**Heavy six-axis robot arm for floor mounting**

**Who needs it and why**
- Car plants and foundries move body parts, engine blocks and castings too heavy for their present robots.
- They buy by tender, to a written specification, and accept each robot on site under its rated load. That test load and the floor plate are part of the delivery.

**What it must do**
- Carry 210 kg with the wrist centre 2,700 mm from the upright base axis.
- Accept a load centred up to 200 mm beyond the tool face and 250 mm off its axis.
- Turn half a turn each way at the base, and the tool 300° each way.
- Pass the forearm overhead from front to rear without turning the base.
- Reach 75°/s at base, shoulder and elbow, and 90°/s at the wrist axes.
- Repeat a position within ±0.15 mm.

**Safety**
- The load stays up in every pose when power fails.
- Base, shoulder and elbow have mechanical end stops that hold against full drive torque, and stop the arm at full speed with its rated load (ISO 10218-1).

**What it must fit**
- Tool face: ISO 9409-1-160-6-M10.
- Separate cabinet: 400 V three-phase, 24 kW.
- Compressed air, 24 V and a serial data line for the gripper, on the forearm.
- Floor area for the plate: 2.4 × 2.4 m at most.
- Works trucks with forks of 120 × 50 mm section, set up to 1,200 mm apart between centres.
- Arm mass: 1,500 kg at most, without floor plate, lifting gear and test load.

**Where it works**
- Halls up to 45 °C, with dust and oil mist.
- After a motor change, fitters set the axis back to zero with a hand gauge.

**Volume and cost**
- 1,000 a year.
- Works cost: 28,000 euros an arm, without cabinet.

# The design

**What 210 kg asks of each joint**

The worst load centre is 430 mm ahead of the wrist centre and 250 mm aside. That is 497 mm from it, and a tilted wrist can bring that distance into line with the forearm.

| Axis | Payload alone | Rated |
|---|---|---|
| A6 | 210 × 9.81 × 0.25 = 515 N m | 600 |
| A4, A5 | × 0.497 m = 1,025 N m | 1,200 |
| A3 | × 1.597 m = 3,290 N m | 4,900 |
| A2 | × 2.797 m = 5,760 N m | 7,000 |

The links' own weight brings A2 to about 11,400 N m, an estimate to be confirmed by weighing. So the shoulder decides the layout.

**1. A link arm beside the forearm**

Reach is 400 mm of shoulder offset, 1,200 mm of link arm and 1,100 mm of forearm. The link arm stands to one side, so the forearm can pass overhead.

A parallelogram linkage would keep the elbow drive low. That drive weighs 88 kg and costs A2 88 × 9.81 × 1.2 = 1,040 N m. But the linkage adds a crank, a rod and their pins, and restricts the overhead swing. The drive stays at the elbow.

**2. Gas carries half the shoulder's load**

- A counterweight giving 5,600 N m needs 570 kg at 1 m. The arm would reach about 1,800 kg, over the limit.
- A hydraulic cylinder with two nitrogen accumulators does the same work. Its 63 mm bore and 36 mm rod leave 2,100 mm². Filled to 120 bar, the gas reaches about 190 bar with the link arm level: 40 kN on a 140 mm lever, or 5,600 N m. A2 is left with 5,800.
- With the arm at 55 °C, fast strokes are estimated to reach 290 bar, or 61 kN. That puts 138 MPa at the barrel's bore. The accumulators are rated for 350 bar, where a disc bursts.
- The pull lies 94 mm outside the first trunnion bearing's middle and bends the 70 mm trunnion with 170 MPa. Behind it the column's wall swells from 13 to 42 mm.

**3. More than one turn at the base**

A fixed nose on the column would meet the base's stop pin at about 174°. So the nose is a slider on two rods. The pin pushes it 71.5 mm either way, and the stop comes at 186°.

At A1's peak the pin takes 12,000 / 0.35 = 34 kN at 134 mm height. That is 514 MPa in a 45 mm pin of quenched and tempered 42CrMo4, which stays elastic. In a full-speed overrun it bends and is renewed. It has no shoulder, so it bends and doesn't snap.

The cables rise through the hollow A1 reducer. Their 0.85 m free length takes 185°, or 218° a metre.

**4. Reducers for a tenth of a millimetre**

One arcminute of play at the base moves the wrist centre 0.8 mm. All six axes therefore use bought cycloidal reducers, whose main bearings also carry the joints; only A5 has a second bearing, opposite its reducer. Ordinary planetary units have too much play.

**5. Wrist motors behind the elbow**

- Three motors in the wrist would put 35 kg at the forearm's far end. Behind the elbow they help to balance it.
- Long shafts drive a hollow shaft and a 12 mm inner shaft through the A4 reducer. At A6's peak the inner shaft carries 1,300 / (41 × 1.7) = 19 N m. That is about 110 MPa, even if only the 9.5 mm left under a keyseat counts.
- No cable crosses the wrist, so A4 and A6 turn 350° each way. The price is that the three axes are coupled, and the controller compensates.

**6. Aluminium for the forearm, iron for the other large bodies**

Every kilogram at the elbow costs A2 12 N m. Forearm and wrist root are therefore A356, heat-treated to T6. Base, column and link arm are ductile iron, about 2.4 times as stiff for the same section. The wrist body and the tilting body before it are ductile iron too.

**7. Cost through repetition**

- A1 and A3 share a motor. A2's has the same flange and a longer body. The wrist uses one motor three times.
- A4 and A5 share reducer size and spur ratio.
- One long shaft, with three keyseats, serves all three wrist places.

**8. Cables and hoses**

- The resolver converter turns with the column, on a fork pocket's plate, so one data cable crosses A1 for all six resolvers.
- A clamped hose takes the forearm's cables, the tool feed and two air lines up the link arm to the forearm, where the tool lines end at a valve box.

**How the pieces are made**

- **Large bodies:** cored sand castings. At 1,000 a year patterns pay, while a welded column would be jigged, welded and stress-relieved every time. Casting asks for draft, stock on machined faces, and walls of 12 to 13 mm in column, link arm and forearm.
- **Spur gears:** 16MnCr5, hobbed and case-hardened. The large A1 ring is 42CrMo4 with induction-hardened teeth, so that it stays round.
- **Shafts and pins:** turned, with ground seats.
- **Cylinder body:** S355, a bored square head with a turned barrel and trunnion welded on; the barrel is honed after welding.
- **Covers, brackets, connector box:** laser-cut, folded where needed.
- **Gauge pins:** cold-headed, as six per arm make 6,000 a year.
- **Bought:** motors, reducers, mitre gears, bearings, seals, accumulators, clamps, connectors.

**Order of assembly**

1. Fit the A1 reducer to the base, then lower the column on.
2. Hang the link arm with its A2 reducer; fit the A2 motor.
3. Pin in the empty counterbalance and charge it later. The A1 motor and its shaft guard follow, as the guard stands before the trunnion's screw.
4. Add the forearm with its A3 reducer.
5. Build the wrist on a bench, mesh its pinions while the root is open, slide it in and fit its motors.
6. Lay the harness, shut the clamps, fill with oil.
7. Bolt the foot to its plate with eight M24 screws and hang the test load.

The A1 and wrist motors come off without opening an oil room. The A2 and A3 motors carry their reducers' input gears, so the oil is drained first. Each motor takes its brake along, so only one is changed at a time. The tool comes off first. The link arm is set upright and the forearm level to the front, with the hand hanging down, where A4 to A6 have nothing to drop. A crane's sling round the forearm's front end holds A2 or A3. Before A2's motor comes off, the counterbalance's pressure is let off, as it would swing the unloaded arm back. A dead motor can't drive its axis to that pose, so the axis is held where it stopped: A2 or A3 by the sling, which goes round the elbow if the link arm leans back, and a wrist axis by a strap from hand to forearm.

**Check against the brief**

- **Payload and reach:** met at full reach. Missed for continuous duty to the rear: with the link arm upright and the forearm stretched out backward, gas and weight add to about 7,550 N m against A2's rated 7,000. Leaning the link arm back brings no real relief, as its weight then adds what the gas gives up. Long stops there should be avoided. A2 needs a reducer rated about 9,000 N m, as gas at 55 °C adds about 400 and the links' weight is still an estimate. Its size and its seats in column and link arm have to be worked out, and it may add weight and cost. A2's motor would then hold 7,950 / 235 = 34 of the 36 N m that it bears for long, so it must be checked too.
- **Load centre:** met by estimate. The wrist axes keep about 17% over the payload's torque for their own weight. At A3 the wrist's 100 kg add about 1,000 N m, which makes 4,300 of 4,900.
- **Ranges:** met. Base 185° each way for the 180° asked, tool 350° for 300°, forearm 209° up and over.
- **Speed:** met by the motors' rpm, not yet shown under load. Main axes 84 to 86°/s, wrist 100 to 184°/s; the fastest motor, A2's, runs at 84 / 6 × 235 = 3,290 of 3,300 rpm. Lifting the rated load at full reach at 75°/s, or 1.31 rad/s, takes 5,800 × 1.31 = 7.6 kW at A2 and 4,300 × 1.31 = 5.6 kW at A3, over their motors' rated 6.5 and 4.9. The motors' short-time torque at that speed has to be checked.
- **Repeatability:** to be tested.
- **Power failure:** met with the gas charged: A2's brake holds 50 × 235 = 11,750 N m against less than 8,000 by estimate, and the brakes of A3 to A6 hold more than twice the payload's torque. Without any gas the load is about 11,400 by estimate, a thin margin that is to be tested. The A2 motor needs a stronger brake, sized once the links are weighed; it may lengthen the motor.
- **End stops:** to be tested. At the drives' peaks the A1 pin bears 514 MPa and the 40 mm A2 pin about 240, both elastic. In a full-speed overrun the payload alone brings A2's stop 210 × 2.8² × 1.47² / 2 = 1.8 kJ. Its pin and the buffer's 18.5 mm wall have to be worked out for that, and enlarged if they fail. The A1 slider's rods, the cast lugs and the elbow's polyurethane buffers are still unproven, as is conformity with the standard.
- **Tool face:** met, with six M10 on a 160 mm circle and a 100 mm pilot.
- **Supply:** met only once the controller is set to cap the total draw at 24 kW. The motors' rated outputs total 23.8 kW, which would leave almost nothing for losses if all ran at full power at once. What the cap costs in cycle time is to be tested.
- **Tool feed:** met. Air, 24 V and data reach the forearm, where they take up two air ports and one socket of the valve box. So the box has a second M12 socket, which passes 24 V and data on to the gripper, and two air outlets. Box and gripper share 20 W.
- **Floor area:** met, 2.1 × 2.1 m of 2.4 × 2.4.
- **Forks:** met in size. Openings are 148 × 88 mm, 1,080 mm apart. The strength of plates and screws, and a pose that keeps the weight between the forks, have to be worked out; then the lift itself is to be tested.
- **Mass:** met, about 1,260 of 1,500 kg: 2,245 kg in all, less 720 for the floor plate, 55 for the fork pockets and 210 for the test load.
- **45 °C, dust, oil mist:** the cylinder allows for 55 °C; sealing is to be tested. Servomotors are usually rated at 40 °C, so their maker must be asked what they bear at 45 °C, A2's first.
- **Zeroing:** met. Each axis has a gauge cartridge and a notch; its accuracy is to be tested.
- **Acceptance load:** met by calculation. Two 89.5 kg discs and 31 kg of bracket make 210 kg; 95 kg discs would make about 220. The discs, the round of steel plate between them and their tie rod are 198.5 kg, 207 mm beyond the tool face and 264 mm off its axis. The other 11.5 kg lie about 81 mm beyond the face and 11 mm off the axis. So the whole centres at (198.5 × 207 + 11.5 × 81) / 210 = 200 mm and (198.5 × 264 + 11.5 × 11) / 210 = 250 mm, and asks 515 N m of A6. The heavier discs and their round, hung 280 mm off the axis, would ask 574 of the rated 600.
- **Cost:** not costed, so the 28,000 euros stay open until castings, reducers and motors are priced, before release. Shared motors, gears and shafts, and the castings, serve it.

Other weak spots: A5's buffer absorbs only a jogging-speed overrun. In a faster one the hand meets the neck at 128°, so it needs a stronger buffer, or castings proven for that blow. The hose bends tightly at one end of A3's travel, so its life needs a test. The hand can reach the floor and the connector box, and the test load can reach the forearm, so the controller must be set to shut out those corners.

**A shoulder that could still drop**

The model that follows has neither the stronger brake nor the larger reducer that A2 needs. Its release waits for the brake, without which the arm could fall on someone, and for the reducer, which the brief's payload asks for.

design.py (build123d, millimetres) builds the pieces and their assembly, and ends with product, the parts list, where each made piece names the folder of its shop programs. Part 1 of 5:

FILE: design.py
"""Six-axis heavy payload arm, 210 kg at 2700 reach, on its floor plate and with its test weight."""

import functools
import math
from bisect import bisect
from collections import defaultdict
from itertools import accumulate

from build123d import *


# ---- Axes. Base and column are drawn from the mounting face, the link arm from A2,
# the forearm from the A4 line under A3, the wrist from its centre.
A2_X, A2_Z, LINK, DROP, FOREARM, HAND = 400, 830, 1200, 55, 1100, 230
PLATE, PLATE_T, PAD_L, PAD_W, PAD_T = 2100, 20, 240, 120, 30
FOOT_Z = PLATE_T + PAD_T
ANCHORS = (880, 24)  # eight more lie under the foot, beside the pads: circle, angle from each pad
STOCK = 4  # on the machined faces of castings
EDGE_BREAK, CAST_BREAK = 0.5, 1  # chamfers on the cut edges that a hand meets: of plate and tube, and of castings, whose outlines stray
TIGHT = 0.03  # by which a pressed shaft is larger than its hole; large ones take a multiple
SEAT = 0.011  # the same under a bearing or a keyed hub
CUP = 0.02  # and in the N6 bore that holds a drawn needle cup
REGISTER_PLAY = 0.08  # by which the spigots of reducers and motors are smaller than their bores
COARSE = {3: 0.5, 4: 0.7, 5: 0.8, 6: 1, 8: 1.25, 10: 1.5, 12: 1.75, 16: 2, 20: 2.5, 24: 3}
CLEAR = {3: 3.4, 4: 4.5, 5: 5.5, 6: 6.6, 8: 9, 10: 11, 12: 13.5, 16: 17.5, 20: 22, 24: 26}
CLINCH = {5: (6.4, 8.7, 2), 6: (8.7, 11, 4)}  # self-clinching nuts: shank, body, its height
GROOVE = (4, 2.3)  # width and depth for a 3 mm O-ring
CIRCLIPS = {35: (1.5, 3.4, 37, 1.6), 52: (2, 4.7, 55, 2.15)}  # DIN 472, by bore: thickness, width at the back; the groove's diameter and width

# ---- Base
FOOT, FOOT_D, FOOT_T, FOOT_BOSS = 900, 1150, 45, 58
FOOT_CIRCLE, FOOT_PAIR, CORNERS = 1010, 7, (45, 135, 225, 315)
BAND_D, BAND_T, BAND_TOP, BAND_SCREW_Z, BAND_SCREWS = 852, 2, 459, 60, (20, 90, 163, 197, 270, 340)
BAND_SEAM, BAND_NOTCH, BAND_HOLE, SOCKET_SCREWS = 1, 12, 7.5, [(x, z) for x in (-55, 55) for z in (-32.5, 32.5)]  # the last of a size 32 housing
DRAIN_HOLE = (80, 90, 328)  # in the band, before the A1 drain plug: diameter, angle, height
SOLE, SOLE_PAD = 2, (90, 170)  # the foot stands on four pads
PEDESTAL_TOP, WAY_W, WAY_Z = 310, 170, (62, 196)  # pedestal and cable way
BOX_X, BOX_W, BOX_Z, BOX_T = (-910, -365), 480, (80, 336), 3  # its walls stand 70 from the rear foot bolts, for a socket
BEARER, BEARER_X, BEARER_Y = 25, (-900, -379), BOX_W / 2 - 20  # two square bars carry the box
BEARER_FEET, BEARER_TAPS = (-428, -392), (-880, -660)
BOX_SCREWS, FLOOR_SCREWS = ([(x, s * BEARER_Y) for x in row for s in (-1, 1)] for row in (BEARER_FEET, BEARER_TAPS))
LID_SCREWS = [(x, s * BEARER_Y) for x in (-870, -670, -470) for s in (-1, 1)]
X30, X31, EARTH, AIR = (-570, 165), (-700, 132), (-832, 208), [(-420, 130), (-420, 174), (-797, 293), (-842, 258)]  # on the box's near wall
# Earth leads go from studs on the box's far wall to studs on lid, base and link arm, all on bare metal
BOX_BONDS, LID_BOND, BASE_BOND, LINK_BOND = dict(lid=(-740, 280), base=(-520, 200), link=(-660, 220)), (-40, 260), (-426, 180), (-353, -78, 420)
BASE_CLAMP_X = -460
STOP_R, STOP_Z, STOP_RODS, STOP_ROD_D, STOP_TRAVEL = 350, 450, (22, 52), 25, 71.5  # trailing stop of A1
STOP_BLOCK, SLIDER, SLIDER_NOSE, CUSHION = (70, 45, 70), (50, 60, 95), (24, 28), (60, 66, 20)
STOP_SPAN, STOP_SOCKET, STOP_HOLES, STOP_GRIP = 2 * (STOP_TRAVEL + CUSHION[2]) + SLIDER[1], 30, [(-23, 0), (23, 0)], 57
# The A1 pin bears the drive's peak at 520 MPa. In an overrun at full speed it bends, at 79 kN, takes up the 3.4 kJ in 45 mm, and is renewed
BASE_PIN, BASE_PIN_Z = (45, 70, 146), 230  # diameter, length in its seat, free length; the seat's height
# The other stop pins stay elastic at their drives' peaks: shank, its length, head, its height
SHOULDER_PIN, WRIST_PIN = (40, 60, 44, 40), (22, 29, 30, 26)
SHOULDER_BUFFER, WRIST_BUFFER = (80, 43, 38), (45, 29, 25)  # sleeves: outside, bore, length
GAUGE_SPRING = (7, 0.6, 17, 21)  # outside, wire, fitted, free
GAUGE_GUIDE, GAUGE_CLIP = (-12, -6.5), (3.2, 7, 0.6)  # the wall that guides the pin; the DIN 6799 clip under it: groove, outside, thickness
GAUGE_D, GAUGE_REACH, NOTCH = 14, 18.5, 2  # zero gauges: shank; from the seat to the face with the notch; the notch's depth
GASKET_T, GASKET_FITTED = 1, 0.85
ZERO_R, ZERO_ANGLE, ZERO_Z = 308, 294, 497

# ---- Reducers, along their axes from the case's mounting face: the case's steps (diameter, up to) and where it starts; the output's diameter and span;
# the seal's diameter; the input's; (circle, count, thread) of the case's screws and the length that they grip
A1 = dict(spigot=485, rim=570, start=-20, steps=[(485, 0), (570, 40), (485, 108)], out=440, span=(-25, 120), seal=470, hole=160, case=(528, 16, 16), grip=40)
A2 = dict(spigot=335, rim=395, start=-66, steps=[(318, -19), (335, 0), (395, 35), (335, 50)], out=300, span=(-56, 60), seal=324, hole=48, case=(366, 20, 12), grip=35)
A3 = dict(spigot=274, rim=330, start=-38, steps=[(258, -17), (274, 0), (330, 35), (274, 76)], out=236, span=(-40, 91), seal=260, hole=24, case=(304, 16, 12), grip=35)
A4 = dict(spigot=150, rim=222, start=-5, steps=[(150, 0), (222, 86)], out=176, span=(12, 94), seal=186, hole=40, case=(203, 12, 8), grip=74, pilot=70)
A5 = dict(spigot=150, rim=230, start=-5, steps=[(150, 0), (230, 62)], out=186, span=(12, 68), seal=198, hole=30, case=(208, 10, 10), pilot=60)
A6 = dict(spigot=146, rim=184, start=-3, steps=[(146, 0), (184, 53)], out=140, span=(12, 56), seal=150, hole=20, case=(168, range(-135, 136, 30), 8), grip=44, pilot=80)
A1_OUT, A3_OUT, A4_OUT, A5_OUT, A6_OUT = (400, 12, 20), (156, 12, 16), (162, 12, 8), (98, 10, 10), (120, 12, 8)
A2_OUT = (270, [q + a for q in (0, 90, 180, 270) for a in (-27, -9, 9, 27)], 16)
CENTRE_SCREWS, TRUNNION_SCREWS = (144, 8, 8), (150, 6, 8)
RATIO = dict(A1=37, A2=235, A3=219, A4=57, A5=57, A6=41)
A1_GEARS, ROOT_GEARS, A6_GEARS = (2.5, 22, 114), (2, 22, 68), (2, 40, 68)  # module, pinion, wheel; A4 and A5 have the same pair
IDLER_GEARS = (2, 26, 33)  # from the A6 motor's pinion: module, idler, wheel
SPLINE = (1, 16)  # of the long shafts in their couplings: module, teeth
A5_MITRE, A6_MITRE = (3, 30, 15, 30, 50, 58), (2, 24, 10, 12, 22, 38)  # module, teeth, face, bore, hub, mounting distance
# Motors: flange square, pilot, bolt circle, screw, shaft, shaft length, body length. Their names give the lasting torque at standstill and the top speed
MAIN_MOTOR, WRIST_MOTOR = (190, 180, 215, 12, 32, 58, 330), (126, 110, 130, 8, 19, 40, 235)
A2_MOTOR = (*MAIN_MOTOR[:6], 370)  # the same frame with a longer stack

# ---- Column
COLUMN_Z, RIM_Z, RIM_D, COLUMN_WALL = 430, (462, 484), 866, 13
HUB_CROWN = 575  # the A1 hub's ring rises so high inside, and carries the tower's walls where they cross it
A1_MOTOR_ANGLE, A1_MOTOR_Z, A1_GEAR_Z = 165, 935, (434, 460)
A1_BEARING_Z = (469, 484)  # the pinion shaft's bearing lies between a circlip and a shoulder
A2_FACE, A2_MOTOR_Y = -70, -35
# Rows: height, rear, front, near side, far side, fullness, parting
TOWER = [(482, -347, 380, -262, 275, 2.3, 0), (545, -315, 395, -185, 215, 2.8, 0), (600, -296, 420, -125, 172, 3.8, 0), (680, -290, 450, -106, 152, 5, 0),
         (830, -290, 470, -104, 146, 5, 0), (960, -288, 450, -104, 140, 5, 0), (1005, -262, 430, -103, 132, 5, 0), (1054, -215, 400, -98, 112, 5, 0)]
DRUM_EAR, DRUM_EAR_W = [(114, 160, 5), (122, 278, 12), (158, 256, 12), (200, 60, 5)], 60  # on the shoulder drum, from A2
WINDOW = (-60, 765, 300, 210)  # in the far wall: middle, width, height
COLUMN_PAD, COLUMN_CLAMP = (10, 160, 630), (10, 236, 790)
ROOF_PAD, ROOF_CLAMP_Z, ROOF_HOLE, PAD_SCREWS = (14, -62, 1058), 1112, 64, [(-30, 0), (30, 0)]  # the cables leave the column on the A1 axis
ROOF_FEET, FEET_Z, FEET_STOCK = [(-15, 72), (92, -58), (330, 20)], 1056, 48  # the casting stands on them for its first cut, and they are milled down after it
GEAR_ROOM, PINION_ROOM, FILLER_AT, FILLER_L = 300, 70, (-85, 60), 200  # A1 oil room, and its filler behind the window
A2_STOP_R, A2_LUG, A2_LUG_Y, A2_BUFFERS = 258, 70, -117, (-35.3, 141.3)
POCKET, POCKET_X, POCKET_Y, DECK_T = (160, 100, 6), (-290, 270), 540, 15
SHOE_L, SHOE_T = 140, 15  # under the mouth of each fork pocket
DECK_CIRCLE, DECK_SCREWS = 818, (84, 102, 114, 126)
DECK_CLAMPS = [(-70, 472), (-150, 558)]
SADDLE_AT, SADDLE_TURN = (-213, 359), 8  # a tie on this saddle keeps the hose down, clear of the counterbalance's swing
SADDLE, SADDLE_FLOOR, SADDLE_TIE = (16, 32, 12), 3, 14  # width, length, height; under its screw; from the screw to the tie
RDC_AT, RDC_BOX, RDC_BOARD = (-150, 520), (240, 150, 96), (170, 110)  # converter box

# ---- Counterbalance
BALANCE_Y, EYE_R, EYE_ANGLE, BALANCE_SLOPE, EYE_REACH = -255, 190, 155, 16, 400
BORE, ROD_D, ROD_END, BARREL_D, BARREL_END = 63, 36, -335, 78, -444
PISTON_X, PISTON_L, PISTON_NOSE = -380, 80, 24  # only the thin nose leaves the honed barrel
PISTON_SEAL, GUIDE_BAND, BAND_AT = (52, 4.2, 25.9), (60, 9.7), (5, 41.3)  # grooves, that of the seal to ISO 7425-1: diameter, width, from the rear
SEAL_FOOT = (50.4, 58.4, 2.4)  # of the piston's seal, before the groove squeezes it by 13%: bore, outside, width
CAP_THREAD, CAP_L = (68, 18, 1.5), 18  # of the barrel's cap: diameter, length, pitch; what stands out
EYE_D, EYE_FLAT, EYE_BEARING, EYE_SHANK, EYE_RETAINER = 132, 63, (40, 68, 40), 16, 12
EYE_BALL, EYE_RING, EYE_FLOAT = 60, 25, 1  # the eye's spherical bearing (ISO 12240-1, series G): its ball, the outer ring's width, its play each way along the pin
ROD_THREAD, ROD_PITCH = 27, 2
BOOT = (76, 44, 48, 125)  # rubber cone over the rod: diameters; its bore, 3% under the guide's nose; length
HEAD = (100, 100, 280)  # manifold block: along the rod, across, high
TRUNNION_FACE, TRUNNION_BEARING, ACCUMULATOR_Z = -188, (70, 110, 54), 103  # two such bearings take the overhung pull
TRUNNION_BACK, TRUNNION_WALL = -62, (220, 420)  # inside, the column's wall swells to the boss's back: diameters where it is full and where it runs out
SHROUD_X, SHROUD_W, SHROUD_H, SHROUD_FACET, SHROUD_T = (-605, 86), 284, 330, 84, 2
SHROUD_GAP = (-330, -100, -40, -70)  # its underside is open where it swings down over the hose: from x, to x, from y, up to z

# ---- Link arm
LINK_FACE, LINK_MID, LINK_TOP_FACE, RECESS_Y, LINK_WALL = -130, -280, -205, -225, 12
BEAM = [(z, x0, x1, y0, y1, (4, 3.1), LINK_MID) for z, x0, x1, y0, y1 in [
    (-220, -220, 220, -342, -152), (24, -219, 219, -344, -152), (120, -198, 205, -348, -152), (250, -156, 180, -350, -156), (400, -128, 162, -352, -174),
    (600, -117, 146, -356, -196), (810, -112, 130, -360, -208), (960, -114, 126, -362, -209), (1060, -136, 140, -362, -209), (1170, -169, 169, -360, -209), (1370, -170, 170, -356, -209)]]
BEAM_ENDS = dict(start=(220, "z"), end=(170, "z"))
RECESS = [(-330, 350), (-150, 245, 80), (70, 140, 50), (45, 10, 90), (-45, -90, 90), (-60, -300), (-330, -300)]  # the rod swings in it
HEAD_RECESS_Y, BAR_Y, BAR_Z, BAR_SCREWS, HOSE_X = -252, -366, (362, 902), (-15, 30), -92
# A degree past either end of A3 a wedge on the link arm meets one of two buffers, which stand back to back on a block of the forearm.
# An overrun at top speed with the rated load brings 950 J with the rotor's share; a buffer takes that in 20 mm, with 110 kN
A3_RANGE, A3_STOP_R, A3_STOP_Y, A3_STOP_W = (-209, 65), 205, -164, 64
A3_BUFFER, A3_WEDGE, A3_FLANK = (63, 50), -130, 15  # diameter and length; where the wedge stands, and half its angle
A3_ZERO, A3_NOTCH_Y, ELBOW_POST = (205, -18), -200, 14  # the gauge's radius and angle; its notch, and the height of the post that carries it
HUB_CAP = (-346, 48, -72)  # y, x, z
HUB_LUG, HUB_LUG_Y = [(185, -44, 5), (250, -88, 12), (230, -125, 12), (160, -100, 5)], (-200, -156)

# ---- Forearm. Rows: length, bottom, top, far side, near side, fullness, parting
ARM_REAR, ARM_FRONT, ARM_WALL, A3_FACE, A3_MOTOR_Y = -178, 610, 13, -125, 158
ARM = [(ARM_REAR - 6, -168, 168, -166, 112, 4.5, 0), (-60, -204, 186, -152, 116, 3.6, 0), (60, -202, 182, -146, 118, 3.2, 0), (200, -180, 150, -142, 124, 2.6, 0),
       (350, -164, 138, -139, 131, 2.2, 0), (500, -150, 137, -137, 135, 2.05, 0), (600, -137, 136, -136, 136, 2, 0)]
SHAFT_R, SHAFT_ANGLE = 90, dict(A4=0, A5=115, A6=245)
SIDE_PAD_Y, SIDE_SCREWS = -140, [(x, z) for x in (254, 490) for z in (-35, 35)]
SHELF_Z, RING_X, RING_Y, ARM_CLAMP_Y, JUNCTION = 112, 450, -170, -318, (368, -10, 205, 145, 52)
A3_MOTOR_HOLE = 150  # cored so wide that the motor's seat is a slim ring, which freezes sound
FAR_CLAMP = (235, 146, -62)

# ---- Wrist
ROOT_X, ROOT_WALL, ROOT_D, ROOT_SCREWS = (ARM_FRONT - FOREARM, -330), -366, 282, (259, 12, 10)
CARRIER_D, CARRIER_X, CARRIER_SCREWS, CARRIER_PIN = 243, (-499, -475), (204, (57, 165, 303), 8), 195  # bearing plate, and the angle of its dowel
ROOT_PIN, CAP_SCREWS, CAP_SPIGOT = (0, 132), (40, 3, 5), 13  # the dowel to the forearm; the inner shaft's bearing cap
STAGE_X, STAGE_W = dict(A6=-470, A5=-428, A4=-392), 20  # rear faces and width of the gears
# Cross and lay shaft are each located by a 3202 behind a mitre gear, and have their second bearing at the other gear. With 600 N m at the flange
# no bearing takes over 820 N, which it bears 10000 hours at top speed; at the peak of 1300 N m the shafts bend with 111 MPa
MITRE_BEARING, NEEDLE_Y, LAY_BEARING_X = (42, 57.9), (112, 124), (117, 126)  # from the mitres' apexes
A6_GEAR_X, A6_PINION_BORE, COLLAR_X = (132, 144), 38, (MITRE_BEARING[1], 72.1)  # the last spur pair; the lay shaft's thrust collar
SLEEVE_D, SLEEVE_Y = 32, (60.5, 81)  # the seat of the cross shaft's sleeve
STUB_D, STUB_Y, STUB_BEARING, STUB_SEAL = 55, (-69.5, -37), (80, 13), (68, 8)  # the hand's journal opposite the A5 reducer
STUB_FLOOR = STUB_Y[0] + STUB_BEARING[1] + 0.6  # the reducer locates the hand, and this bearing's outer ring slides short of its floor
END_CAP = (47, 4)  # sealing caps of the oil rooms
A4_ZERO_R, A5_ZERO_R, A6_ZERO_X = 108, 107, 215
NECK_X, NECK_FLANGE, HEAD_Y, RING_Y5 = -236, 22, (-68, 58), 34
NECK = [(72, NECK_X + NECK_FLANGE + 5), (61, -168, 200), (49, -134, 40), (49, -50), (0, -50)]  # radius, x, corner radius
ARM_Y, LAY_Y, CHEEK_Y, COVER_T, A6_X, FLANGE_T = (-154, -72), -108, (126, 151), 6, 152, 22
COVER = [(-100, 0, 36), (-45, -62, 60), (48, -71, 300), (157, -62, 14), (159, 0, 60), (157, 62, 14), (48, 71, 300), (-45, 62, 60)]
COVER_SCREWS = [(x, s * z) for x, z in ((-42, 44), (48, 60), (143, 54)) for s in (-1, 1)]
CHEEK_SCREWS, CHEEK_PINS = [(x, z) for x in (134, 172) for z in (-32, 0, 32)], [(153, -38), (153, 38)]
A5_BUFFER_X, COVER_PLUG = -113, 42
HAND_WEB, HAND_WEB_AT, HAND_WEB_Z = (30, 36), (130, ARM_Y[1] + 8), 55  # a web between the hand's drum and its arm walls in the A6 pinion's oil room
A5_HARD_STOP = 128  # the back of the hand's drum is hollowed for the neck, and meets it at this angle, after the buffer's stroke
FLANGE_D, FLANGE_CIRCLE, FLANGE_PILOT = 200, 160, 100  # ISO 9409-1-160-6-M10
WEIGHT_AT, WEIGHT_D, WEIGHT_T, WEB_T, ADAPTER_T = (437, 264), 366, 120.5, 25, 25  # with its bracket, the load centres 200 beyond the tool face and 250 off its axis

# ---- Materials and paints
IRON, MILD, S355, C45, ALLOY = "ductile iron", "mild steel S235", "structural steel S355", "steel C45", "alloy steel 42CrMo4"
ORANGE, SILVER, BLACK = "#e2620e paint", "#b8b2a8 paint", "#1b1b1c paint"

# ---- Hose and cable clamps: bore, length, height of a half, width, screw spacing, thread, cover plate
HOSE_CLAMP = (54, 115, 44.5, 45, 90, 12, 10)  # DIN 3015-2, group 4
CABLE_CLAMP, LEAD_CLAMP = ((bore, 71, 29, 30, 52, 6, 3) for bore in (40, 28))  # DIN 3015-1, group 5
SPARE_CLAMP, SPARE_X = (28, 59, 21, 30, 40, 6, 3), -205  # DIN 3015-1, group 4; it stands empty on the upper bar


# ---- Sculpted bodies, lofted through rows
def section(x, y0, y1, z0, z1, n, mid, slope, side):
    """The outline across X at x: y0 to y1 wide at height mid, z0 to z1 high. n: 2 an ellipse, 3 full, 6 nearly square; (above, below) if they differ. Both halves lean in from mid by slope, the draft."""
    y, half, edges = (y0 + y1) / 2, (y1 - y0) / 2, []
    for high, power in zip((z1 - mid, z0 - mid), n if isinstance(n, tuple) else (n, n)):
        if abs(high) < 1e-6:
            edges.append(Edge.make_line((x, y1, mid), (x, y0, mid)))
            continue
        lean = min(slope * abs(high), 0.6 * half)
        turns = [k * math.pi / 400 for k in range(401)]
        rise = [abs(math.sin(t)) ** (2 / power) if 0 < k < 400 else 0 for k, t in enumerate(turns)]
        fine = [Vector(x, y + (half - lean * r) * math.copysign(abs(math.cos(t)) ** (2 / power), math.cos(t)), mid + high * r) for t, r in zip(turns, rise)]
        run = [0, *accumulate((b - a).length for a, b in zip(fine, fine[1:]))]
        spots = [(bisect(run, s := run[-1] * k / 12) - 1, s) for k in range(1, 12)]
        points = [fine[0], *(fine[i] + (fine[i + 1] - fine[i]) * ((s - run[i]) / (run[i + 1] - run[i])) for i, s in spots), fine[-1]]
        ways = [Vector(0, -lean, way * high).normalized() * (run[-1] / 12) for way in (1, -1)]
        edges.append(Edge.make_spline(points, ways, parameters=list(range(13)), scale=False))
    return Wire([edges[side < 0], Edge.make_line((x, y0, mid), (x, y1, mid))] if side else edges)


def rounded(s, depth, how):
    """Rows that close the end s over depth: a "dome", a barrel about "y" or "z" (which narrows at its tip, for draft), or "flat" with an edge of that radius."""
    x, y0, y1, z0, z1, n, mid = s
    y, out = (y0 + y1) / 2, []
    for f in (0.12, 0.2, 0.3, 0.4, 0.5, 0.6, 0.7, 0.8, 0.87, 0.93, 0.97, 0.99, 1):
        fy, fz = {"dome": (f, f), "y": (1, f), "z": (f, 1 - (1 - f) ** 4 * 1.3), "flat": (1, 1)}[how]
        edge = abs(depth) * (1 - f) * (how == "flat")
        out.append((x + depth * (1 - math.sqrt(1 - f * f)), y + (y0 - y) * fy + edge, y + (y1 - y) * fy - edge, mid + (z0 - mid) * fz + edge, mid + (z1 - mid) * fz - edge, n, mid))
    return out


def even(rows):
    """Rows at even steps, on curves that pass through the given ones and never overshoot them: a loft through uneven sections bulges."""
    flat = [(*r[:5], *(r[5] if isinstance(r[5], tuple) else (r[5], r[5])), r[6]) for r in rows]
    steps = [math.hypot(b[0] - a[0], max(abs(v - u) for u, v in zip(a[1:5], b[1:5]))) for a, b in zip(flat, flat[1:])]
    rates = [[(v - u) / h for u, v in zip(a, b)] for a, b, h in zip(flat, flat[1:], steps)]
    slopes = [rates[0], *([2 * p * q / (p + q) if p * q > 0 else 0 for p, q in zip(a, b)] for a, b in zip(rates, rates[1:])), rates[-1]]
    out, count = [], min(max(round(sum(steps) / 15), 20), 40)
    for i in range(count):
        s, k = i * sum(steps) / (count - 1), 0
        while k < len(steps) - 1 and s > steps[k]:
            s, k = s - steps[k], k + 1
        t, h = s / steps[k], steps[k]
        r = [(1 + 2 * t) * (1 - t) ** 2 * a + t * (1 - t) ** 2 * h * p + t * t * (3 - 2 * t) * b + t * t * (t - 1) * h * q for a, b, p, q in zip(flat[k], flat[k + 1], slopes[k], slopes[k + 1])]
        out.append((*r[:5], (r[5], r[6]), r[7]))
    return out


def laid(rows, wall, start, end, past):
    rows = [(*r[:5], r[5] if len(r) > 5 else 2.5, r[6] if len(r) > 6 else (r[3] + r[4]) / 2) for r in rows]
    if wall:
        slope = lambda k, i: (rows[min(k + 1, len(rows) - 1)][i] - rows[max(k - 1, 0)][i]) / (rows[min(k + 1, len(rows) - 1)][0] - rows[max(k - 1, 0)][0])
        rows = [(r[0], *(r[i] + wall * math.hypot(1, slope(k, i)) * (1 if i % 2 else -1) for i in range(1, 5)), *r[5:]) for k, r in enumerate(rows)]
    for way, how in ((1, start), (-1, end)):
        first, rest = (rows[0], rows[1:]) if way > 0 else (rows[-1], rows[-2::-1])
        first = (first[0] + way * (wall if how else -past * bool(wall)), *first[1:])
        rows = ((rounded(first, way * max(how[0] - wall, 1), how[1]) if how else [first]) + rest)[::way]
    return even(rows)


def body(rows, wall=0.0, start=None, end=None, side=0, past=1.0, draft=1.5, at=Plane.XY):
    """A smooth solid along X through rows (x, y0, y1, z0, z1, n, mid); n and mid may be left off; mid = z0 (a flat bottom) is for solid bodies with square or dome ends only.
    start, end: (depth, "dome", "y", "z" or "flat") closes that end inside the first or last x, round or with an edge radius, and the next row lies further in than depth; None cuts it square and leaves it open.
    With wall: the room inside, which runs past an open end. side: 1 or -1 gives only what lies above or below mid; a room then reaches 1 past it, so that a half shell is the one less the other. at: where X, Y and Z lie."""
    rows = [(*r[:6], r[6] - side * bool(wall)) for r in laid(rows, wall, start, end, past)]
    near = [(rows[max(k - 1, 0)], rows[min(k + 1, len(rows) - 1)]) for k in range(len(rows))]
    steep = [min(math.hypot(1, max(abs(b[1] - a[1]), abs(b[2] - a[2])) / (b[0] - a[0])), 4) for a, b in near]
    return Solid.make_loft([at * section(*r, math.tan(math.radians(draft)) * s, side) for r, s in zip(rows, steep)])


# ---- Faces to work on: planes whose normal points out of the metal
def top(z, x=0, y=0):
    return Plane((x, y, z), (1, 0, 0), (0, 0, 1))


def under(z, x=0, y=0):
    return Plane((x, y, z), (1, 0, 0), (0, 0, -1))


def near(y, x=0, z=0):
    return Plane((x, y, z), (1, 0, 0), (0, -1, 0))


def far(y, x=0, z=0):
    return Plane((x, y, z), (1, 0, 0), (0, 1, 0))


def front(x, y=0, z=0):
    return Plane((x, y, z), (0, 1, 0), (1, 0, 0))


def back(x, y=0, z=0):
    return Plane((x, y, z), (0, 1, 0), (-1, 0, 0))


def polar(r, angle):
    return r * math.cos(math.radians(angle)), r * math.sin(math.radians(angle))


def spots(face, points):
    """Places on a face; a pair of numbers means the same place from either side."""
    across = face.y_dir * (1 if sum(face.y_dir) > 0 else -1)
    return [Plane(face.origin + face.x_dir * u + across * v, face.x_dir, face.z_dir) for u, v in points]


def ring(face, circle, count, *_):
    """Places on a bolt circle: a count, which starts half a step off the face's x axis, or a list of angles."""
    angles = [360 * (k + 0.5) / count for k in range(count)] if isinstance(count, int) else count
    return spots(face, [polar(circle / 2, a) for a in angles])


def corners(w, h):
    return [(a * w / 2, b * h / 2) for a, b in ((-1, -1), (1, -1), (1, 1), (-1, 1))]


def radial(r, angle, z):
    return Plane((*polar(r, angle), z), (0, 0, 1), (*polar(1, angle), 0))


# ---- Sketches and plain solids
def outline(points):
    """A face through (x, y) or (x, y, corner radius)."""
    at, edges, ends = [Vector(*p[:2]) for p in points], [], []
    for k, p in enumerate(points):
        a, b = (at[k - 1] - at[k]).normalized(), (at[(k + 1) % len(at)] - at[k]).normalized()
        half, r = max(math.radians(a.get_angle(b)) / 2, 1e-9), p[2] if len(p) > 2 else 0
        ends.append((at[k] + a * (r / math.tan(half)), at[k] + b * (r / math.tan(half))))
        if r:
            edges.append(Edge.make_three_point_arc(ends[k][0], at[k] + (a + b).normalized() * (r / math.sin(half) - r), ends[k][1]))
    edges += [Edge.make_line(ends[k - 1][1], ends[k][0]) for k in range(len(at)) if (ends[k - 1][1] - ends[k][0]).length > 1e-6]
    face = Face(Wire(edges))
    return face if face.normal_at().Z > 0 else -face


def oblong(w, h, r=0, x=0, y=0):
    return outline([(x + u, y + v, r) for u, v in corners(w, h)])


def disc(d, x=0, y=0):
    return Face(Wire.make_circle(d / 2, top(0, x, y)))


def prism(face, sketch, high):
    return Solid.extrude(face * sketch, face.z_dir * high)


def rod(face, d, high):
    return prism(face, disc(d), high)


def spun(face, points):
    """A solid of revolution about the face's normal, through (radius, height) or (radius, height, corner radius)."""
    return face * Solid.revolve(Plane.XZ * outline(points), 360, Axis.Z)


def boss(face, d, deep, draft=2, bevel=0):
    """A cast boss under a machined face, with its stock and draft. bevel: what facing leaves of a cast chamfer."""
    radius = lambda down: d / 2 + (down + STOCK) * math.tan(math.radians(draft))
    edge = [(radius(bevel), -bevel), (radius(bevel) - bevel - STOCK, STOCK)] if bevel else [(d / 2, STOCK)]
    return spun(face, [(0, -deep), (radius(deep), -deep), *edge, (0, STOCK)])


def pad(face, w, h, r, deep, draft=2, stock=STOCK):
    """The same, oblong."""
    grow = (deep + stock) * math.tan(math.radians(draft))
    return Solid.make_loft([(face.offset(stock) * oblong(w, h, r)).outer_wire(), (face.offset(-deep) * oblong(w + 2 * grow, h + 2 * grow, r + grow)).outer_wire()], True)


def roof(face, ridge, draft=1.5):
    """What is left off a face that stands across the parting, for draft: the ridge runs along the face's x, so high above it."""
    eaves = ridge - 300 * math.tan(math.radians(draft))
    return face * prism(front(-300), outline([(-300, eaves), (0, ridge), (300, eaves), (300, 40), (-300, 40)]), 600)


def ridged(sketch, high, low=None):
    """A plan, drafted up and down from the parting at z = 0."""
    return Solid.extrude_taper(sketch, (0, 0, high), 1.5).fuse(Solid.extrude_taper(sketch, (0, 0, low or high), 1.5).mirror(Plane.XY))


# ---- Features. Each one shapes the part that is being built, and stands in its list of features.
building = []


def piece(make):
    @functools.cache
    @functools.wraps(make)
    def made(*sizes):
        building.append([])
        part = make(*sizes)
        part.features = building.pop()
        return part

    return made


def feature(kind, faces, tool, **sizes):
    faces = faces if isinstance(faces, list) else [faces]
    building[-1].append(dict(kind=kind, at=[(tuple(f.origin), tuple(f.x_dir), tuple(f.z_dir)) for f in faces], **sizes))
    if tool:
        add([f * tool for f in faces], mode=Mode.SUBTRACT)


def faced(faces, d, inner=0, high=STOCK + 1, wall=False, lead=0):
    """A round flat: what stands above it goes. With wall, the inner diameter is a machined register, and lead its 30 degree lead-in."""
    tip = [(inner / 2 - lead, high), (inner / 2, high - lead * math.sqrt(3))] if lead else [(inner / 2, high)]
    feature("face", faces, spun(top(0), [(inner / 2, 0), (d / 2, 0), (d / 2, high), *tip]), d=d, inner=inner, high=high, wall=wall, lead=lead)


def bored(faces, d, depth, lead=0.5, cored=0, fit=True, angle=90):
    """A round seat with its lead-in, a cone of this angle; cored is the diameter that is open already."""
    mouth = [(d / 2, -lead / math.tan(math.radians(angle / 2))), (d / 2 + lead, 0)] if lead else [(d / 2, 0)]
    feature("bore", faces, spun(top(0), [(0, -depth), (d / 2, -depth), *mouth, (0, 0)]), d=d, depth=depth, lead=lead, cored=cored, fit=fit, angle=angle)


def grooved(face, path):
    """An O-ring's groove. path gives its line, a closed chain of arcs, grown by so much."""
    w, depth = GROOVE
    arcs = [[tuple(p) for p in (edge @ 0, edge @ 0.5, edge @ 1, edge.arc_center)] for edge in (face * path()).order_edges()]
    feature("groove", face, prism(top(0), Face(path(w / 2), [path(-w / 2)]), -depth), w=w, depth=depth, arcs=arcs)


def broken(part, faces, size, openings=False, where=lambda edge: True):
    """Chamfers the outlines of flat faces, and with openings their holes too. Each run of edges is listed as lines and arcs through three points."""
    square, edges = part.part, []
    for face in faces if isinstance(faces, list) else [faces]:
        flat = max((f for f in square.faces().filter_by(face) if abs(face.to_local_coords(f.center()).Z) < 1e-4), key=lambda f: f.area)
        for number, wire in enumerate([flat.outer_wire(), *(flat.inner_wires() if openings else [])]):
            chosen = wire.edges().filter_by(where)
            edges += chosen
            for run in Wire.combine(chosen) if chosen else []:
                counted = [(edge, math.ceil(edge.length / 30) if edge.geom_type == GeomType.BSPLINE else 1 + edge.is_closed) for edge in run.edges()]
                spans = [[tuple(edge @ ((k + t) / count)) for t in (0, 0.5, 1)] for edge, count in counted for k in range(count)]
                feature("edge", face, None, size=size, spans=spans, inside=number > 0, middle=tuple(flat.center()), square=square)
    chamfer(edges, size)


def recessed(face, bore):
    """The groove in a bore for a circlip that lies on this face."""
    _, _, d, width = CIRCLIPS[bore]
    feature("recess", face.offset(width), rod(top(0), d, -width), d=d, bore=bore, width=width)


def notched(face, length):
    """The V that a zero gauge finds, along the face's x."""
    feature("vee", face, prism(front(-length / 2), outline([(-NOTCH, 0), (0, -NOTCH), (NOTCH, 0)]), length), depth=NOTCH, length=length)


def back_faced(face, inner, d, width=6):
    """A round flat that looks away from the spindle."""
    feature("back face", face, spun(top(0), [(inner / 2, 0), (d / 2, 0), (d / 2, -width), (inner / 2, -width)]), inner=inner, d=d, width=width)


def pocketed(faces, w, h, r, depth, high=0):
    feature("pocket", faces, prism(top(-depth), oblong(w, h, r), depth + high), w=w, h=h, r=r, depth=depth, high=high)


def flatted(faces, w, h, high=STOCK + 1):
    pocketed(faces, w, h, 10, 0, high)


def drilled(faces, d, depth, high=0):
    feature("drill", faces, rod(top(high), d, -depth - high), d=d, depth=depth, high=high)


def sunk(faces, d, high):
    """A counterbore or spot face, down to the face that the head bears on."""
    feature("sink", faces, rod(top(0), d, high), d=d, high=high)


def reamed(faces, d, depth, through=False):
    point = 0.3 * d * (d > 26 and not through)  # of a large 118 degree drill
    feature("ream", faces, spun(top(0), [(0, -depth - point), (d / 2, -depth), (d / 2, 0), (0, 0)]), d=d, depth=depth, through=through)


def tapped(faces, d, depth, through=False, pitch=None):
    pitch = pitch or COARSE[d]
    core = [(0, -depth)] if through else [(0, -depth - 2.5 * pitch), ((d - pitch) / 2, -depth - 2.5 * pitch), ((d - pitch) / 2, -depth)]
    feature("tap", faces, spun(top(0), [*core, (d / 2, -depth), (d / 2, 0), (0, 0)]), d=d, depth=depth, pitch=pitch, through=through)


def turned(outside, inside=(), start=0, edge=0.5):
    """A turned body along z from start: steps (diameter, up to z) outside and inside, with their edges chamfered. A third number is the length of a cone from the step before."""
    def side(steps, out):
        points = []
        for k, (d, z1, *cone) in enumerate(steps):
            z0, r = steps[k - 1][1] if k else start, d / 2
            rise = [out * (d - steps[j][0]) / 2 if 0 <= j < len(steps) else 9 for j in (k - 1, k + 1)]
            points += [(r - out * edge, z0), (r, z0 + edge)] if d and rise[0] > edge > 0 and not cone else [(r, z0 + sum(cone))]
            points += [(r, z1 - edge), (r - out * edge, z1)] if d and rise[1] > edge > 0 else [(r, z1)]
        return points

    outer, inner = side(outside, 1), side(inside or [(0, outside[-1][1])], -1)
    profile = outer + inner[::-1]
    add(spun(top(0), [p for k, p in enumerate(profile) if p != profile[k - 1]]))
    feature("turn", [], None, outer=outer, inner=inner)


def threaded(face, d, length, pitch):
    """An outside thread, from the end at this face."""
    feature("thread", face, None, d=d, depth=length, pitch=pitch)


def chased(face, d, length, pitch):
    """An inside thread that is too large for a tap."""
    feature("inside thread", face, rod(top(0), d, -length), d=d, depth=length, pitch=pitch)


def key_of(d):
    """DIN 6885 key for a shaft: width, height, depth in the shaft, length. The lightly loaded seats of 25 to 40 take the 6 x 6 too."""
    return (4, 4, 2.5, 14) if d < 13 else (10, 8, 5, 36) if d == MAIN_MOTOR[4] else (6, 6, 3.5, 25 if d == 22 else 16)


def keyseat(d, z):
    w, _, sunk_in, length = key_of(d)
    pocketed(radial(d / 2, 0, z), length, w, w / 2, sunk_in, 0.5)


def keyway(d, z0, z1):
    w, h, sunk_in, _ = key_of(d)
    reach = d / 2 + h - sunk_in + 0.3
    feature("keyway", top(0), prism(top(z0), oblong(reach, w, 0, reach / 2), z1 - z0), w=w, reach=reach, span=(z0, z1))


def flank(module, count, backlash):
    """Root, and foot, pitch point and tip of an involute flank: (radius, half the tooth's angle)."""
    pitch, pressure = module * count / 2, math.radians(20)
    base, root = pitch * math.cos(pressure), pitch - 1.25 * module
    involute = lambda a: math.tan(a) - a
    half = lambda r: (math.pi * module / 2 - backlash) / (2 * pitch) + involute(pressure) - involute(math.acos(min(base / r, 1)))
    return [(r, math.degrees(half(r))) for r in (root, max(base, pitch - module), pitch, pitch + module)]


def gaps(count, side, beyond):
    """The tooth gaps of a wheel as faces; a tooth stands on +x."""
    at = lambda k, s: Vector(*polar(side[k][0], s * (180 / count - side[k][1])))
    out = [at(3, s) * (beyond / side[3][0]) for s in (1, -1)]
    edges = [Edge.make_three_point_arc(at(1, s), at(2, s), at(3, s)) for s in (1, -1)]
    for run in ([at(1, 1), at(0, 1), at(0, -1), at(1, -1)], [at(3, 1), *out, at(3, -1)]):
        edges += [Edge.make_line(p, q) for p, q in zip(run, run[1:])]
    return [Face(Wire(edges)).rotate(Axis.Z, 360 * (k + 0.5) / count) for k in range(count)]


def hobbed(module, count, z0, z1):
    backlash = round(0.06 + module * count / 2500, 2)  # the flanks aren't ground, so it allows for what hardening moves
    side = flank(module, count, backlash)
    add([prism(top(z0), gap, z1 - z0) for gap in gaps(count, side, side[3][0] + 1)], mode=Mode.SUBTRACT)
    feature("hob", [], None, module=module, teeth=count, span=(z0, z1), backlash=backlash)


def plated(face, sketch, thick):
    """A flat blank, cut from sheet or plate that lies on this face."""
    extrude(face * sketch, thick, dir=face.z_dir)
    feature("plate", face, None, thick=thick)


def folded(face, path, thick, length, radius):
    """Bent sheet: its section is a path on the face, with the metal to its left, and runs along the normal."""
    at = [Vector(*p) for p in path]
    ways = [(b - a).normalized() for a, b in zip(at, at[1:])]
    right, left = [], []
    for k, p in enumerate(at):
        a, b = ways[max(k - 1, 0)], ways[min(k, len(ways) - 1)]
        turn, q = a.cross(b).Z, p + Vector(-a.Y - b.Y, a.X + b.X) * (thick / (1 + a.dot(b)))
        right.append((p.X, p.Y, bool(turn) * (radius + thick * (turn > 0))))
        left.append((q.X, q.Y, bool(turn) * (radius + thick * (turn < 0))))
    extrude(face * outline(right + left[::-1]), length, dir=face.z_dir)
    feature("fold", face, None, path=path, thick=thick, length=length, radius=radius)


def pierced(faces, sketch, depth):
    """Openings that are cut with the blank."""
    add([prism(f, sketch, -depth) for f in (faces if isinstance(faces, list) else [faces])], mode=Mode.SUBTRACT)


def threads(part):
    return [dict(male=f["kind"] == "thread", d=f["d"], pitch=f["pitch"], **{"from": at, "to": tuple(Vector(at) - Vector(out) * f["depth"])})
            for f in part.features if f["kind"] in ("tap", "thread", "inside thread") for at, _, out in f["at"]]


# ---- Castings. Each has its skin (with stock), its cores, and its machining.
UPRIGHT = Plane((0, 0, 0), (0, 0, 1), (0, 1, 0))
A1_MOTOR = polar(A1_GEARS[0] * sum(A1_GEARS[1:]) / 2, A1_MOTOR_ANGLE)
EYE = polar(EYE_R, EYE_ANGLE)
PIVOT = tuple(a + e - p for a, e, p in zip((A2_X, A2_Z), EYE, polar(EYE_REACH, BALANCE_SLOPE)))
ZERO_AT = polar(ZERO_R, ZERO_ANGLE)
BUFFER_ANGLES = {-1: A3_WEDGE + A3_RANGE[1] + 1 + A3_FLANK, 1: A3_WEDGE + 360 + A3_RANGE[0] - 1 - A3_FLANK}  # of their middles, by the way they look
BUFFER_SEATS = [Plane(Pos(0, A3_STOP_Y, DROP) * Rot(Y=-a) * Pos(A3_STOP_R, 0, -s * A3_BUFFER[1] / 2) * Rot(X=90 - s * 88.5)) for s, a in BUFFER_ANGLES.items()]  # they lean with the draft
FOOT_BOLTS = [a + s * FOOT_PAIR for a in CORNERS for s in (-1, 1)]
STOP_SEATS = [under(STOP_Z, -STOP_R, s * (STOP_SPAN + STOP_BLOCK[1]) / 2) for s in (-1, 1)]
STOP_SCREWS = [f for seat in STOP_SEATS for f in spots(seat, STOP_HOLES)]
DECK_BOSSES = ring(top(RIM_Z[1]), DECK_CIRCLE, [s * a for a in DECK_SCREWS for s in (-1, 1)])
SHAFTS = [polar(SHAFT_R, a) for a in SHAFT_ANGLE.values()]
ROOT_PLUGS = [top(ROOT_D / 2, STAGE_X["A5"] - 12), under(-ROOT_D / 2, STAGE_X["A5"] - 12)]  # to fill and to drain
WRIST_PLUGS = [top(87, 0, -15), under(-87, 0, -15)]  # the same
A2_NOTCH, A3_NOTCH = Plane(Rot(Y=-A2_LUG) * far(A2_LUG_Y, A2_STOP_R).location), spots(near(A3_NOTCH_Y, 0, DROP), [polar(*A3_ZERO)])[0]
# Seats of the zero gauges: all stand outside, on ears of the castings
GAUGES = dict(A2=Plane(Pos(A2_X, 0, A2_Z) * A2_NOTCH.offset(GAUGE_REACH).location), A3=spots(near(A3_NOTCH_Y - GAUGE_REACH, 0, LINK), [polar(*A3_ZERO)])[0],
              A4=front(ROOT_X[1] + A4["steps"][-1][1] + GAUGE_REACH, A4_ZERO_R), A5=far(HEAD_Y[1] + A5["steps"][-1][1] + GAUGE_REACH, -A5_ZERO_R), A6=far(FLANGE_D / 2 + GAUGE_REACH, A6_ZERO_X))


def gear_room_seal(grow=0):
    """The line of the O-ring round the A1 gears, inside the column's screws; x points to the pinion."""
    large, small, bend, apart = GEAR_ROOM / 2 + 10 + grow, PINION_ROOM / 2 + 5 + grow, 12 - grow, math.hypot(*A1_MOTOR)
    along = (apart**2 + (large + bend) ** 2 - (small + bend) ** 2) / (2 * apart)
    centre, pinion = Vector(along, math.sqrt((large + bend) ** 2 - along**2)), Vector(apart, 0)
    leave, meet = centre.normalized() * large, pinion + (centre - pinion).normalized() * small
    waist = centre + (leave + meet - centre * 2).normalized() * bend
    across = lambda p: Vector(p.X, -p.Y)
    arcs = [(across(leave), (-large, 0), leave), (leave, waist, meet), (meet, (apart + small, 0), across(meet)), (across(meet), across(waist), across(leave))]
    return Wire([Edge.make_three_point_arc(*arc) for arc in arcs])


@functools.cache
def base_casting():
    with BuildPart() as skin:
        with BuildSketch(top(SOLE)) as foot:
            Rectangle(FOOT, FOOT)
            Circle(FOOT_D / 2, mode=Mode.INTERSECT)
            fillet(foot.vertices(), 70)
        extrude(amount=FOOT_T - SOLE, taper=4)
        fillet(skin.edges().group_by(Axis.Z)[-1], 8)
        add(spun(top(0), [(0, 30), (BAND_D / 2 + 0.3, 30), (BAND_D / 2 - 0.7, 74, 3), (408, 74, 10), (298, 262, 30), (295, PEDESTAL_TOP + STOCK), (0, PEDESTAL_TOP + STOCK)]))
        add([Rot(Z=a) * pad(top(FOOT_BOSS, FOOT_CIRCLE / 2 - 2), 64, 186, 30, 20, 20) for a in CORNERS])
        add([Rot(Z=a) * pad(under(0, FOOT_CIRCLE / 2 - 12), *SOLE_PAD, 30, SOLE + 2, 20) for a in CORNERS])
        add([boss(f, 26, 45) for f in spots(top(BOX_Z[0]), [*BOX_SCREWS, BASE_BOND])])
        add([boss(top(BASE_PIN_Z, STOP_R), 92, 165), pad(top(BASE_PIN_Z - 10, STOP_R), 22, 230, 8, 110), boss(top(PEDESTAL_TOP, *ZERO_AT), 42, 125)])
    with BuildPart() as room:
        add(spun(top(0), [(0, -70), (405, -70), (412, SOLE), (408, 30, 20), (282, 258, 10), (238, 272, 6), (233, 370), (0, 370)]))
        add(rod(top(BASE_PIN_Z, STOP_R), 92, -90), mode=Mode.SUBTRACT)
        add(rod(top(100, STOP_R), 32, 170))  # a bent pin is driven out through it
        add(prism(back(-290, 0, sum(WAY_Z) / 2), oblong(WAY_W, WAY_Z[1] - WAY_Z[0], 20), 150) & spun(top(0), [(0, 30), (434, 30), (424, 200), (0, 200)]))
    return skin.part, [room.part]


@piece
def make_base_frame():
    skin, cores = base_casting()
    with BuildPart() as base:
        add(skin)
        add(cores, mode=Mode.SUBTRACT)
        flatted([Plane(Rot(Z=a) * under(0, FOOT_CIRCLE / 2 - 12).location) for a in CORNERS], SOLE_PAD[0] + 10, SOLE_PAD[1] + 10)
        faced(top(PEDESTAL_TOP), 600, 464)
        bored(top(PEDESTAL_TOP), A1["spigot"], 42, 1, cored=465)
        tapped(ring(top(PEDESTAL_TOP), *A1["case"]), 16, 28)
        faced(top(PEDESTAL_TOP, *ZERO_AT), 80)
        faced(top(BASE_PIN_Z, STOP_R), 56)
        bored(top(BASE_PIN_Z, STOP_R), *BASE_PIN[:2], 1, cored=32)
        reamed(top(PEDESTAL_TOP, *ZERO_AT), 20, 32)
        sunk(spots(top(BOX_Z[0]), [*BOX_SCREWS, BASE_BOND]), 30, 5)
        tapped(top(BOX_Z[0], *BASE_BOND), 8, 25)
        tapped(spots(top(BOX_Z[0]), BOX_SCREWS), 10, 22)
        sunk(ring(top(FOOT_BOSS), FOOT_CIRCLE, FOOT_BOLTS), 48, 5)
        drilled(ring(under(0), FOOT_CIRCLE, FOOT_BOLTS), CLEAR[24], FOOT_BOSS)
        reamed(ring(under(0), FOOT_CIRCLE, CORNERS[::2]), 20, 28)
        tapped([radial(BAND_D / 2, a, BAND_SCREW_Z) for a in BAND_SCREWS], 6, 13)
    return base.part

@functools.cache
def column_casting():
    shoulder, trunnion = far(0, A2_X, A2_Z), near(TRUNNION_FACE, *PIVOT)
    buffers = ring(near(-108, A2_X, A2_Z), 2 * A2_STOP_R, A2_BUFFERS)
    clamp_pad, roof_pad = far(COLUMN_PAD[1], *COLUMN_PAD[::2]), top(ROOF_PAD[2], *ROOF_PAD[:2])
    lugs = [prism(seat.offset(14), oblong(76, 70, 8, 0, -math.copysign(8, seat.origin.Y)), -104) & rod(top(400), 842, 200) for seat in STOP_SEATS]
    ear = GAUGES["A2"].offset(-13.5)
    well = lambda grow: prism(top(A1_MOTOR_Z + STOCK - 2 * grow, -250, 117 - grow), oblong(400 + 2 * grow, 378 + 4 * grow, 25 - grow), 200)
    cheek = prism(near(-60), outline([(-420, A1_MOTOR_Z + STOCK), (-245, A1_MOTOR_Z + STOCK), (-222, 1005, 60), (-130, 1060), (-420, 1060)]), 60)  # blunts the wall beside the motor
    full, run_out = (d / 2 for d in TRUNNION_WALL)
    swelling = spun(near(TRUNNION_BACK, *PIVOT), [(0, 0), (full, 0, 60), (run_out, 32, 50), (run_out + 10, 90), (0, 90)])
    with BuildPart() as skin:
        add(spun(top(0), [(0, COLUMN_Z - 10), (238, COLUMN_Z - 10), (238, RIM_Z[0]), (RIM_D / 2, RIM_Z[0], 4), (RIM_D / 2, RIM_Z[1] - 3, 3), (386, RIM_Z[1] - 1, 10), (250, 553, 80), (0, 566)]))
        add(body(TOWER, end=(16, "flat"), at=UPRIGHT))
        add(spun(shoulder, [(0, -80), (215, -80), (220, 0), (217, 70, 150), (196, 158, 9), (0, 158)]))
        add(near(0, A2_X, A2_Z) * ridged(outline(DRUM_EAR), DRUM_EAR_W / 2))
        add([boss(f, 38, 10, 10) for f in DECK_BOSSES])
        add([boss(trunnion, 176, -TRUNNION_FACE), boss(buffers[1], 72, 108), pad(clamp_pad, 110, 36, 12, 60), pad(roof_pad, 84, 44, 10, 12)])
        add([pad(f, 30, 30, 6, 8, 0, FEET_STOCK) for f in spots(top(FEET_Z), ROOF_FEET)])
        add([prism(ear, oblong(60, 36, 12, -13), 13.5 + STOCK), prism(ear, oblong(30, 34, 6, -33), 70)])
        add(pad(far(140, -234, A1_MOTOR_Z - 14), 48, 60, 12, 140))  # under the A1 motor's rear corner
        add(Pos(A2_X, 0, A2_Z) * Rot(Y=-A2_BUFFERS[0]) * pad(near(-108, A2_STOP_R - 22), 114, 70, 34, 108))
        add([lug & rod(top(400), RIM_D, RIM_Z[0] - 399) for lug in lugs])
        add(spun(shoulder, [(0, A2_FACE - STOCK), (145, A2_FACE - STOCK), (146, A2_FACE - 10), (203, A2_FACE - 10), (212, -128), (0, -128)]), mode=Mode.SUBTRACT)
    with BuildPart() as room:
        add(body(TOWER, COLUMN_WALL, end=(16, "flat"), at=UPRIGHT))
        add(spun(top(0), [(0, 400), (440, 400), (440, 486), (382, 486), (330, 511), (240, HUB_CROWN, 20), (216, HUB_CROWN, 10), (216, 494, 10), (0, 494)]), mode=Mode.SUBTRACT)
        add([spun(shoulder, [(0, -130), (226, -130), (222, -50), (192, -25), (194, 170), (0, 170)]), well(COLUMN_WALL)], mode=Mode.SUBTRACT)
        add([swelling, rod(buffers[1], 72, -84), prism(clamp_pad, oblong(110, 36, 12), -32), prism(roof_pad, oblong(84, 70, 10, 0, -13), -30)], mode=Mode.SUBTRACT)
        add([prism(far(60, *WINDOW[:2]), oblong(*WINDOW[2:], 70), 160), rod(near(-40, *PIVOT), 98, 200), rod(top(380), 100, 130), rod(top(1020), ROOF_HOLE, 65)])
    with BuildPart() as dish:
        add(spun(top(0), [(238, 380), (388, 380), (388, 467), (376, 475), (250, 538, 8), (238, 538)]))
        add(lugs, mode=Mode.SUBTRACT)
        add(rod(top(ZERO_Z, *ZERO_AT), 44, 40), mode=Mode.SUBTRACT)
        add([rod(top(380), 776, COLUMN_Z - 390), rod(top(380), A1["out"] - 2 * STOCK, COLUMN_Z - STOCK - 380), rod(top(380), 292, 80)])
    cup = spun(shoulder, [(0, A2_MOTOR_Y + STOCK), (174, A2_MOTOR_Y + STOCK, 6), (181, 160), (177, 220), (0, 220)])
    return skin.part, [room.part, dish.part, well(0) + cheek, cup]


@piece
def make_column():
    skin, cores = column_casting()
    seat, motor, trunnion = near(A2_FACE, A2_X, A2_Z), far(A2_MOTOR_Y, A2_X, A2_Z), near(TRUNNION_FACE, *PIVOT)
    deck, floor = top(A1_MOTOR_Z, *A1_MOTOR), A1_GEAR_Z[1] + 4
    pads = [far(COLUMN_PAD[1], *COLUMN_PAD[::2]), top(ROOF_PAD[2], *ROOF_PAD[:2])]
    with BuildPart() as column:
        add(skin)
        for core in cores:
            add(core, mode=Mode.SUBTRACT)
        # A1: register on the reducer's output, gear room, pinion bearing
        faced(under(COLUMN_Z - 6), 484, 426)
        bored(under(COLUMN_Z - 6), A1["out"], 6, 1, cored=280)
        bored(under(COLUMN_Z), GEAR_ROOM, floor - COLUMN_Z - 5, 0, cored=284, fit=False)
        faced(under(floor), GEAR_ROOM, 90)
        bored(under(COLUMN_Z, *A1_MOTOR), PINION_ROOM, floor - COLUMN_Z, 0, fit=False)
        grooved(Plane(Rot(Z=A1_MOTOR_ANGLE) * under(COLUMN_Z).location), gear_room_seal)
        reamed(under(floor, *FILLER_AT), 20, 32, through=True)
        bored(under(floor, *A1_MOTOR), 52, A1_BEARING_Z[1] - floor)
        recessed(under(A1_BEARING_Z[0], *A1_MOTOR), 52)
        bored(under(A1_BEARING_Z[1], *A1_MOTOR), 42, 12, 0)
        bored(under(floor), 110, 32, cored=96)
        tapped(ring(under(COLUMN_Z), A1_OUT[0], range(0, 360, 30)), 20, 39)
        flatted([under(STOP_Z, -STOP_R, s * (STOP_SPAN / 2 + STOP_BLOCK[1] - 28)) for s in (-1, 1)], 100, 56, 15)  # leaves a shoulder behind each block
        tapped(STOP_SCREWS, 12, 21)
        # Rim and A1 motor seat
        sunk(DECK_BOSSES, 44, 5)
        tapped(DECK_BOSSES, 16, 22, through=True)
        sunk(top(ZERO_Z + 17, *ZERO_AT), 26, 20)
        reamed(top(ZERO_Z + 17, *ZERO_AT), GAUGE_D, 17, through=True)
        flatted(deck, 194, 194)
        bored(deck, MAIN_MOTOR[1], 5)
        bored(deck.offset(-5), 70, 20)
        tapped(ring(deck, MAIN_MOTOR[2], 4), 12, 27)
        # A2
        faced(seat.offset(6), 400, 284)
        bored(seat.offset(6), A2["out"], 6, 1)
        faced(motor, 304)
        bored(motor, MAIN_MOTOR[1], 5)
        bored(motor.offset(-5), 72, 30, 0, fit=False)
        drilled(ring(seat, *A2_OUT), CLEAR[16], 35)
        tapped(ring(motor, MAIN_MOTOR[2], 4), 12, 24)
        faced(ring(near(-108, A2_X, A2_Z), 2 * A2_STOP_R, A2_BUFFERS), SHOULDER_BUFFER[0] + 4)
        reamed(ring(near(-108, A2_X, A2_Z), 2 * A2_STOP_R, A2_BUFFERS), SHOULDER_PIN[0], SHOULDER_PIN[1] + 2)
        sunk(GAUGES["A2"], 22, STOCK + 1)
        reamed(GAUGES["A2"], GAUGE_D, 14, through=True)
        # Trunnion of the counterbalance
        faced(trunnion, 186, 90)
        bored(trunnion, TRUNNION_BEARING[1], 2 * TRUNNION_BEARING[2], 1, cored=94)
        tapped(ring(trunnion, *TRUNNION_SCREWS), 8, 18)
        # Brackets of the cable clamps
        flatted(pads[0], 120, 44, 16)
        flatted(pads[1], 96, 56)
        flatted(spots(top(FEET_Z), ROOF_FEET), 40, 40, FEET_STOCK + 0.5)
        tapped([f for face in pads for f in spots(face, PAD_SCREWS)], 8, 18)
    return column.part


def stop_face(angle, side, away):
    """Inner and outer corner of a face that a buffer touches with its middle at this angle, on a plan that lies so far toward the parting."""
    grow = away * math.tan(math.radians(1.5))
    return [tuple(Vector(A3_STOP_R + s * (A3_STOP_W / 2 + grow), side * (grow - A3_BUFFER[1] / 2)).rotate(Axis.Z, angle))[:2] for s in (-1, 1)]


def stop_wedge():
    one, other = (stop_face(A3_WEDGE + s * A3_FLANK, s, A3_STOP_Y - LINK_MID) for s in (-1, 1))
    return near(LINK_MID, 0, LINK) * ridged(outline([(*corner, 7) for corner in (*one, *other[::-1])]), 20, A3_STOP_Y + 30 - LINK_MID)


def stop_block(foot=-92):
    """Its foot lies inside the forearm's wall, and joins the reducer's seat."""
    (a, b), (d, c) = (stop_face(angle, s, foot - A3_STOP_Y) for s, angle in BUFFER_ANGLES.items())
    arc = lambda p, q: Edge.make_three_point_arc(p, polar(math.hypot(*p), sum(BUFFER_ANGLES.values()) / 2), q)
    plan = Face(Wire([Edge.make_line(a, b), arc(b, c), Edge.make_line(c, d), arc(d, a)]))
    return near(foot, 0, DROP) * Solid.extrude_taper(plan, (0, 0, foot - A3_STOP_Y + A3_STOP_W / 2), 1.5)


@functools.cache
def link_casting():
    head, ear = near(0, 0, LINK), Plane(GAUGES["A3"].offset(STOCK).location * Rot(Z=A3_ZERO[1]))
    bars = [near(BAR_Y, sum(BAR_SCREWS) / 2, z) for z in BAR_Z]
    recess = outline(RECESS)
    gusset = near(LINK_MID, 0, LINK) * ridged(outline([(140, -64, 8), (244, -36, 14), (244, 36, 14), (140, 64, 8)]).rotate(Axis.Z, A3_WEDGE), 14, LINK_TOP_FACE - LINK_MID - 1)
    with BuildPart() as skin:
        add(body(BEAM, at=UPRIGHT, **BEAM_ENDS))
        add([boss(far(LINK_FACE), 408, LINK_FACE - LINK_MID, 1.5), boss(far(LINK_TOP_FACE, 0, LINK), 318, LINK_TOP_FACE - LINK_MID, 1.5, EDGE_BREAK)])
        add([boss(far(-158, *EYE), 92, 71), boss(A2_NOTCH, 50, 70), stop_wedge(), gusset, prism(far(HUB_LUG_Y[0]), outline(HUB_LUG), HUB_LUG_Y[1] - HUB_LUG_Y[0])])
        add([*[pad(f, 84, 36, 16, 30, 12) for f in bars], boss(near(*HUB_CAP), 52, 20, 10), boss(near(*LINK_BOND), 22, 14, 10), prism(ear, oblong(80, 36, 16, -23), -13.5 - STOCK)])
        add(spun(far(LINK_FACE), [(0, 10), (164, 10), (161.5, -74, 5), (0, -74)]), mode=Mode.SUBTRACT)  # the room of the A2 reducer
    with BuildPart() as room:
        add(body(BEAM, LINK_WALL, at=UPRIGHT, **BEAM_ENDS))
        add([rod(far(RECESS_Y), 470, 120), prism(near(RECESS_Y + LINK_WALL), Face(recess.outer_wire().offset_2d(LINK_WALL)), 200)], mode=Mode.SUBTRACT)
        add(spun(head, [(0, 190), (180, 190), (180, 246), (112, 246), (120, 380), (0, 380)]), mode=Mode.SUBTRACT)
        add([stop_wedge(), rod(near(*LINK_BOND), 22, -33), *[prism(f, oblong(84, 36, 16), -36) for f in bars]], mode=Mode.SUBTRACT)
        # The core is held through the recess and through the head
        add([prism(near(RECESS_Y - STOCK), recess, 190), prism(top(110, -5, -282), oblong(120, 76, 36), 140), prism(top(LINK - 140, 0, -300), oblong(80, 56, 26), 80)])
    return skin.part, [room.part, spun(head, [(0, -HEAD_RECESS_Y + 2), (98, -HEAD_RECESS_Y + 2, 5), (102, 340), (110, 364), (106, 410), (0, 410)])]
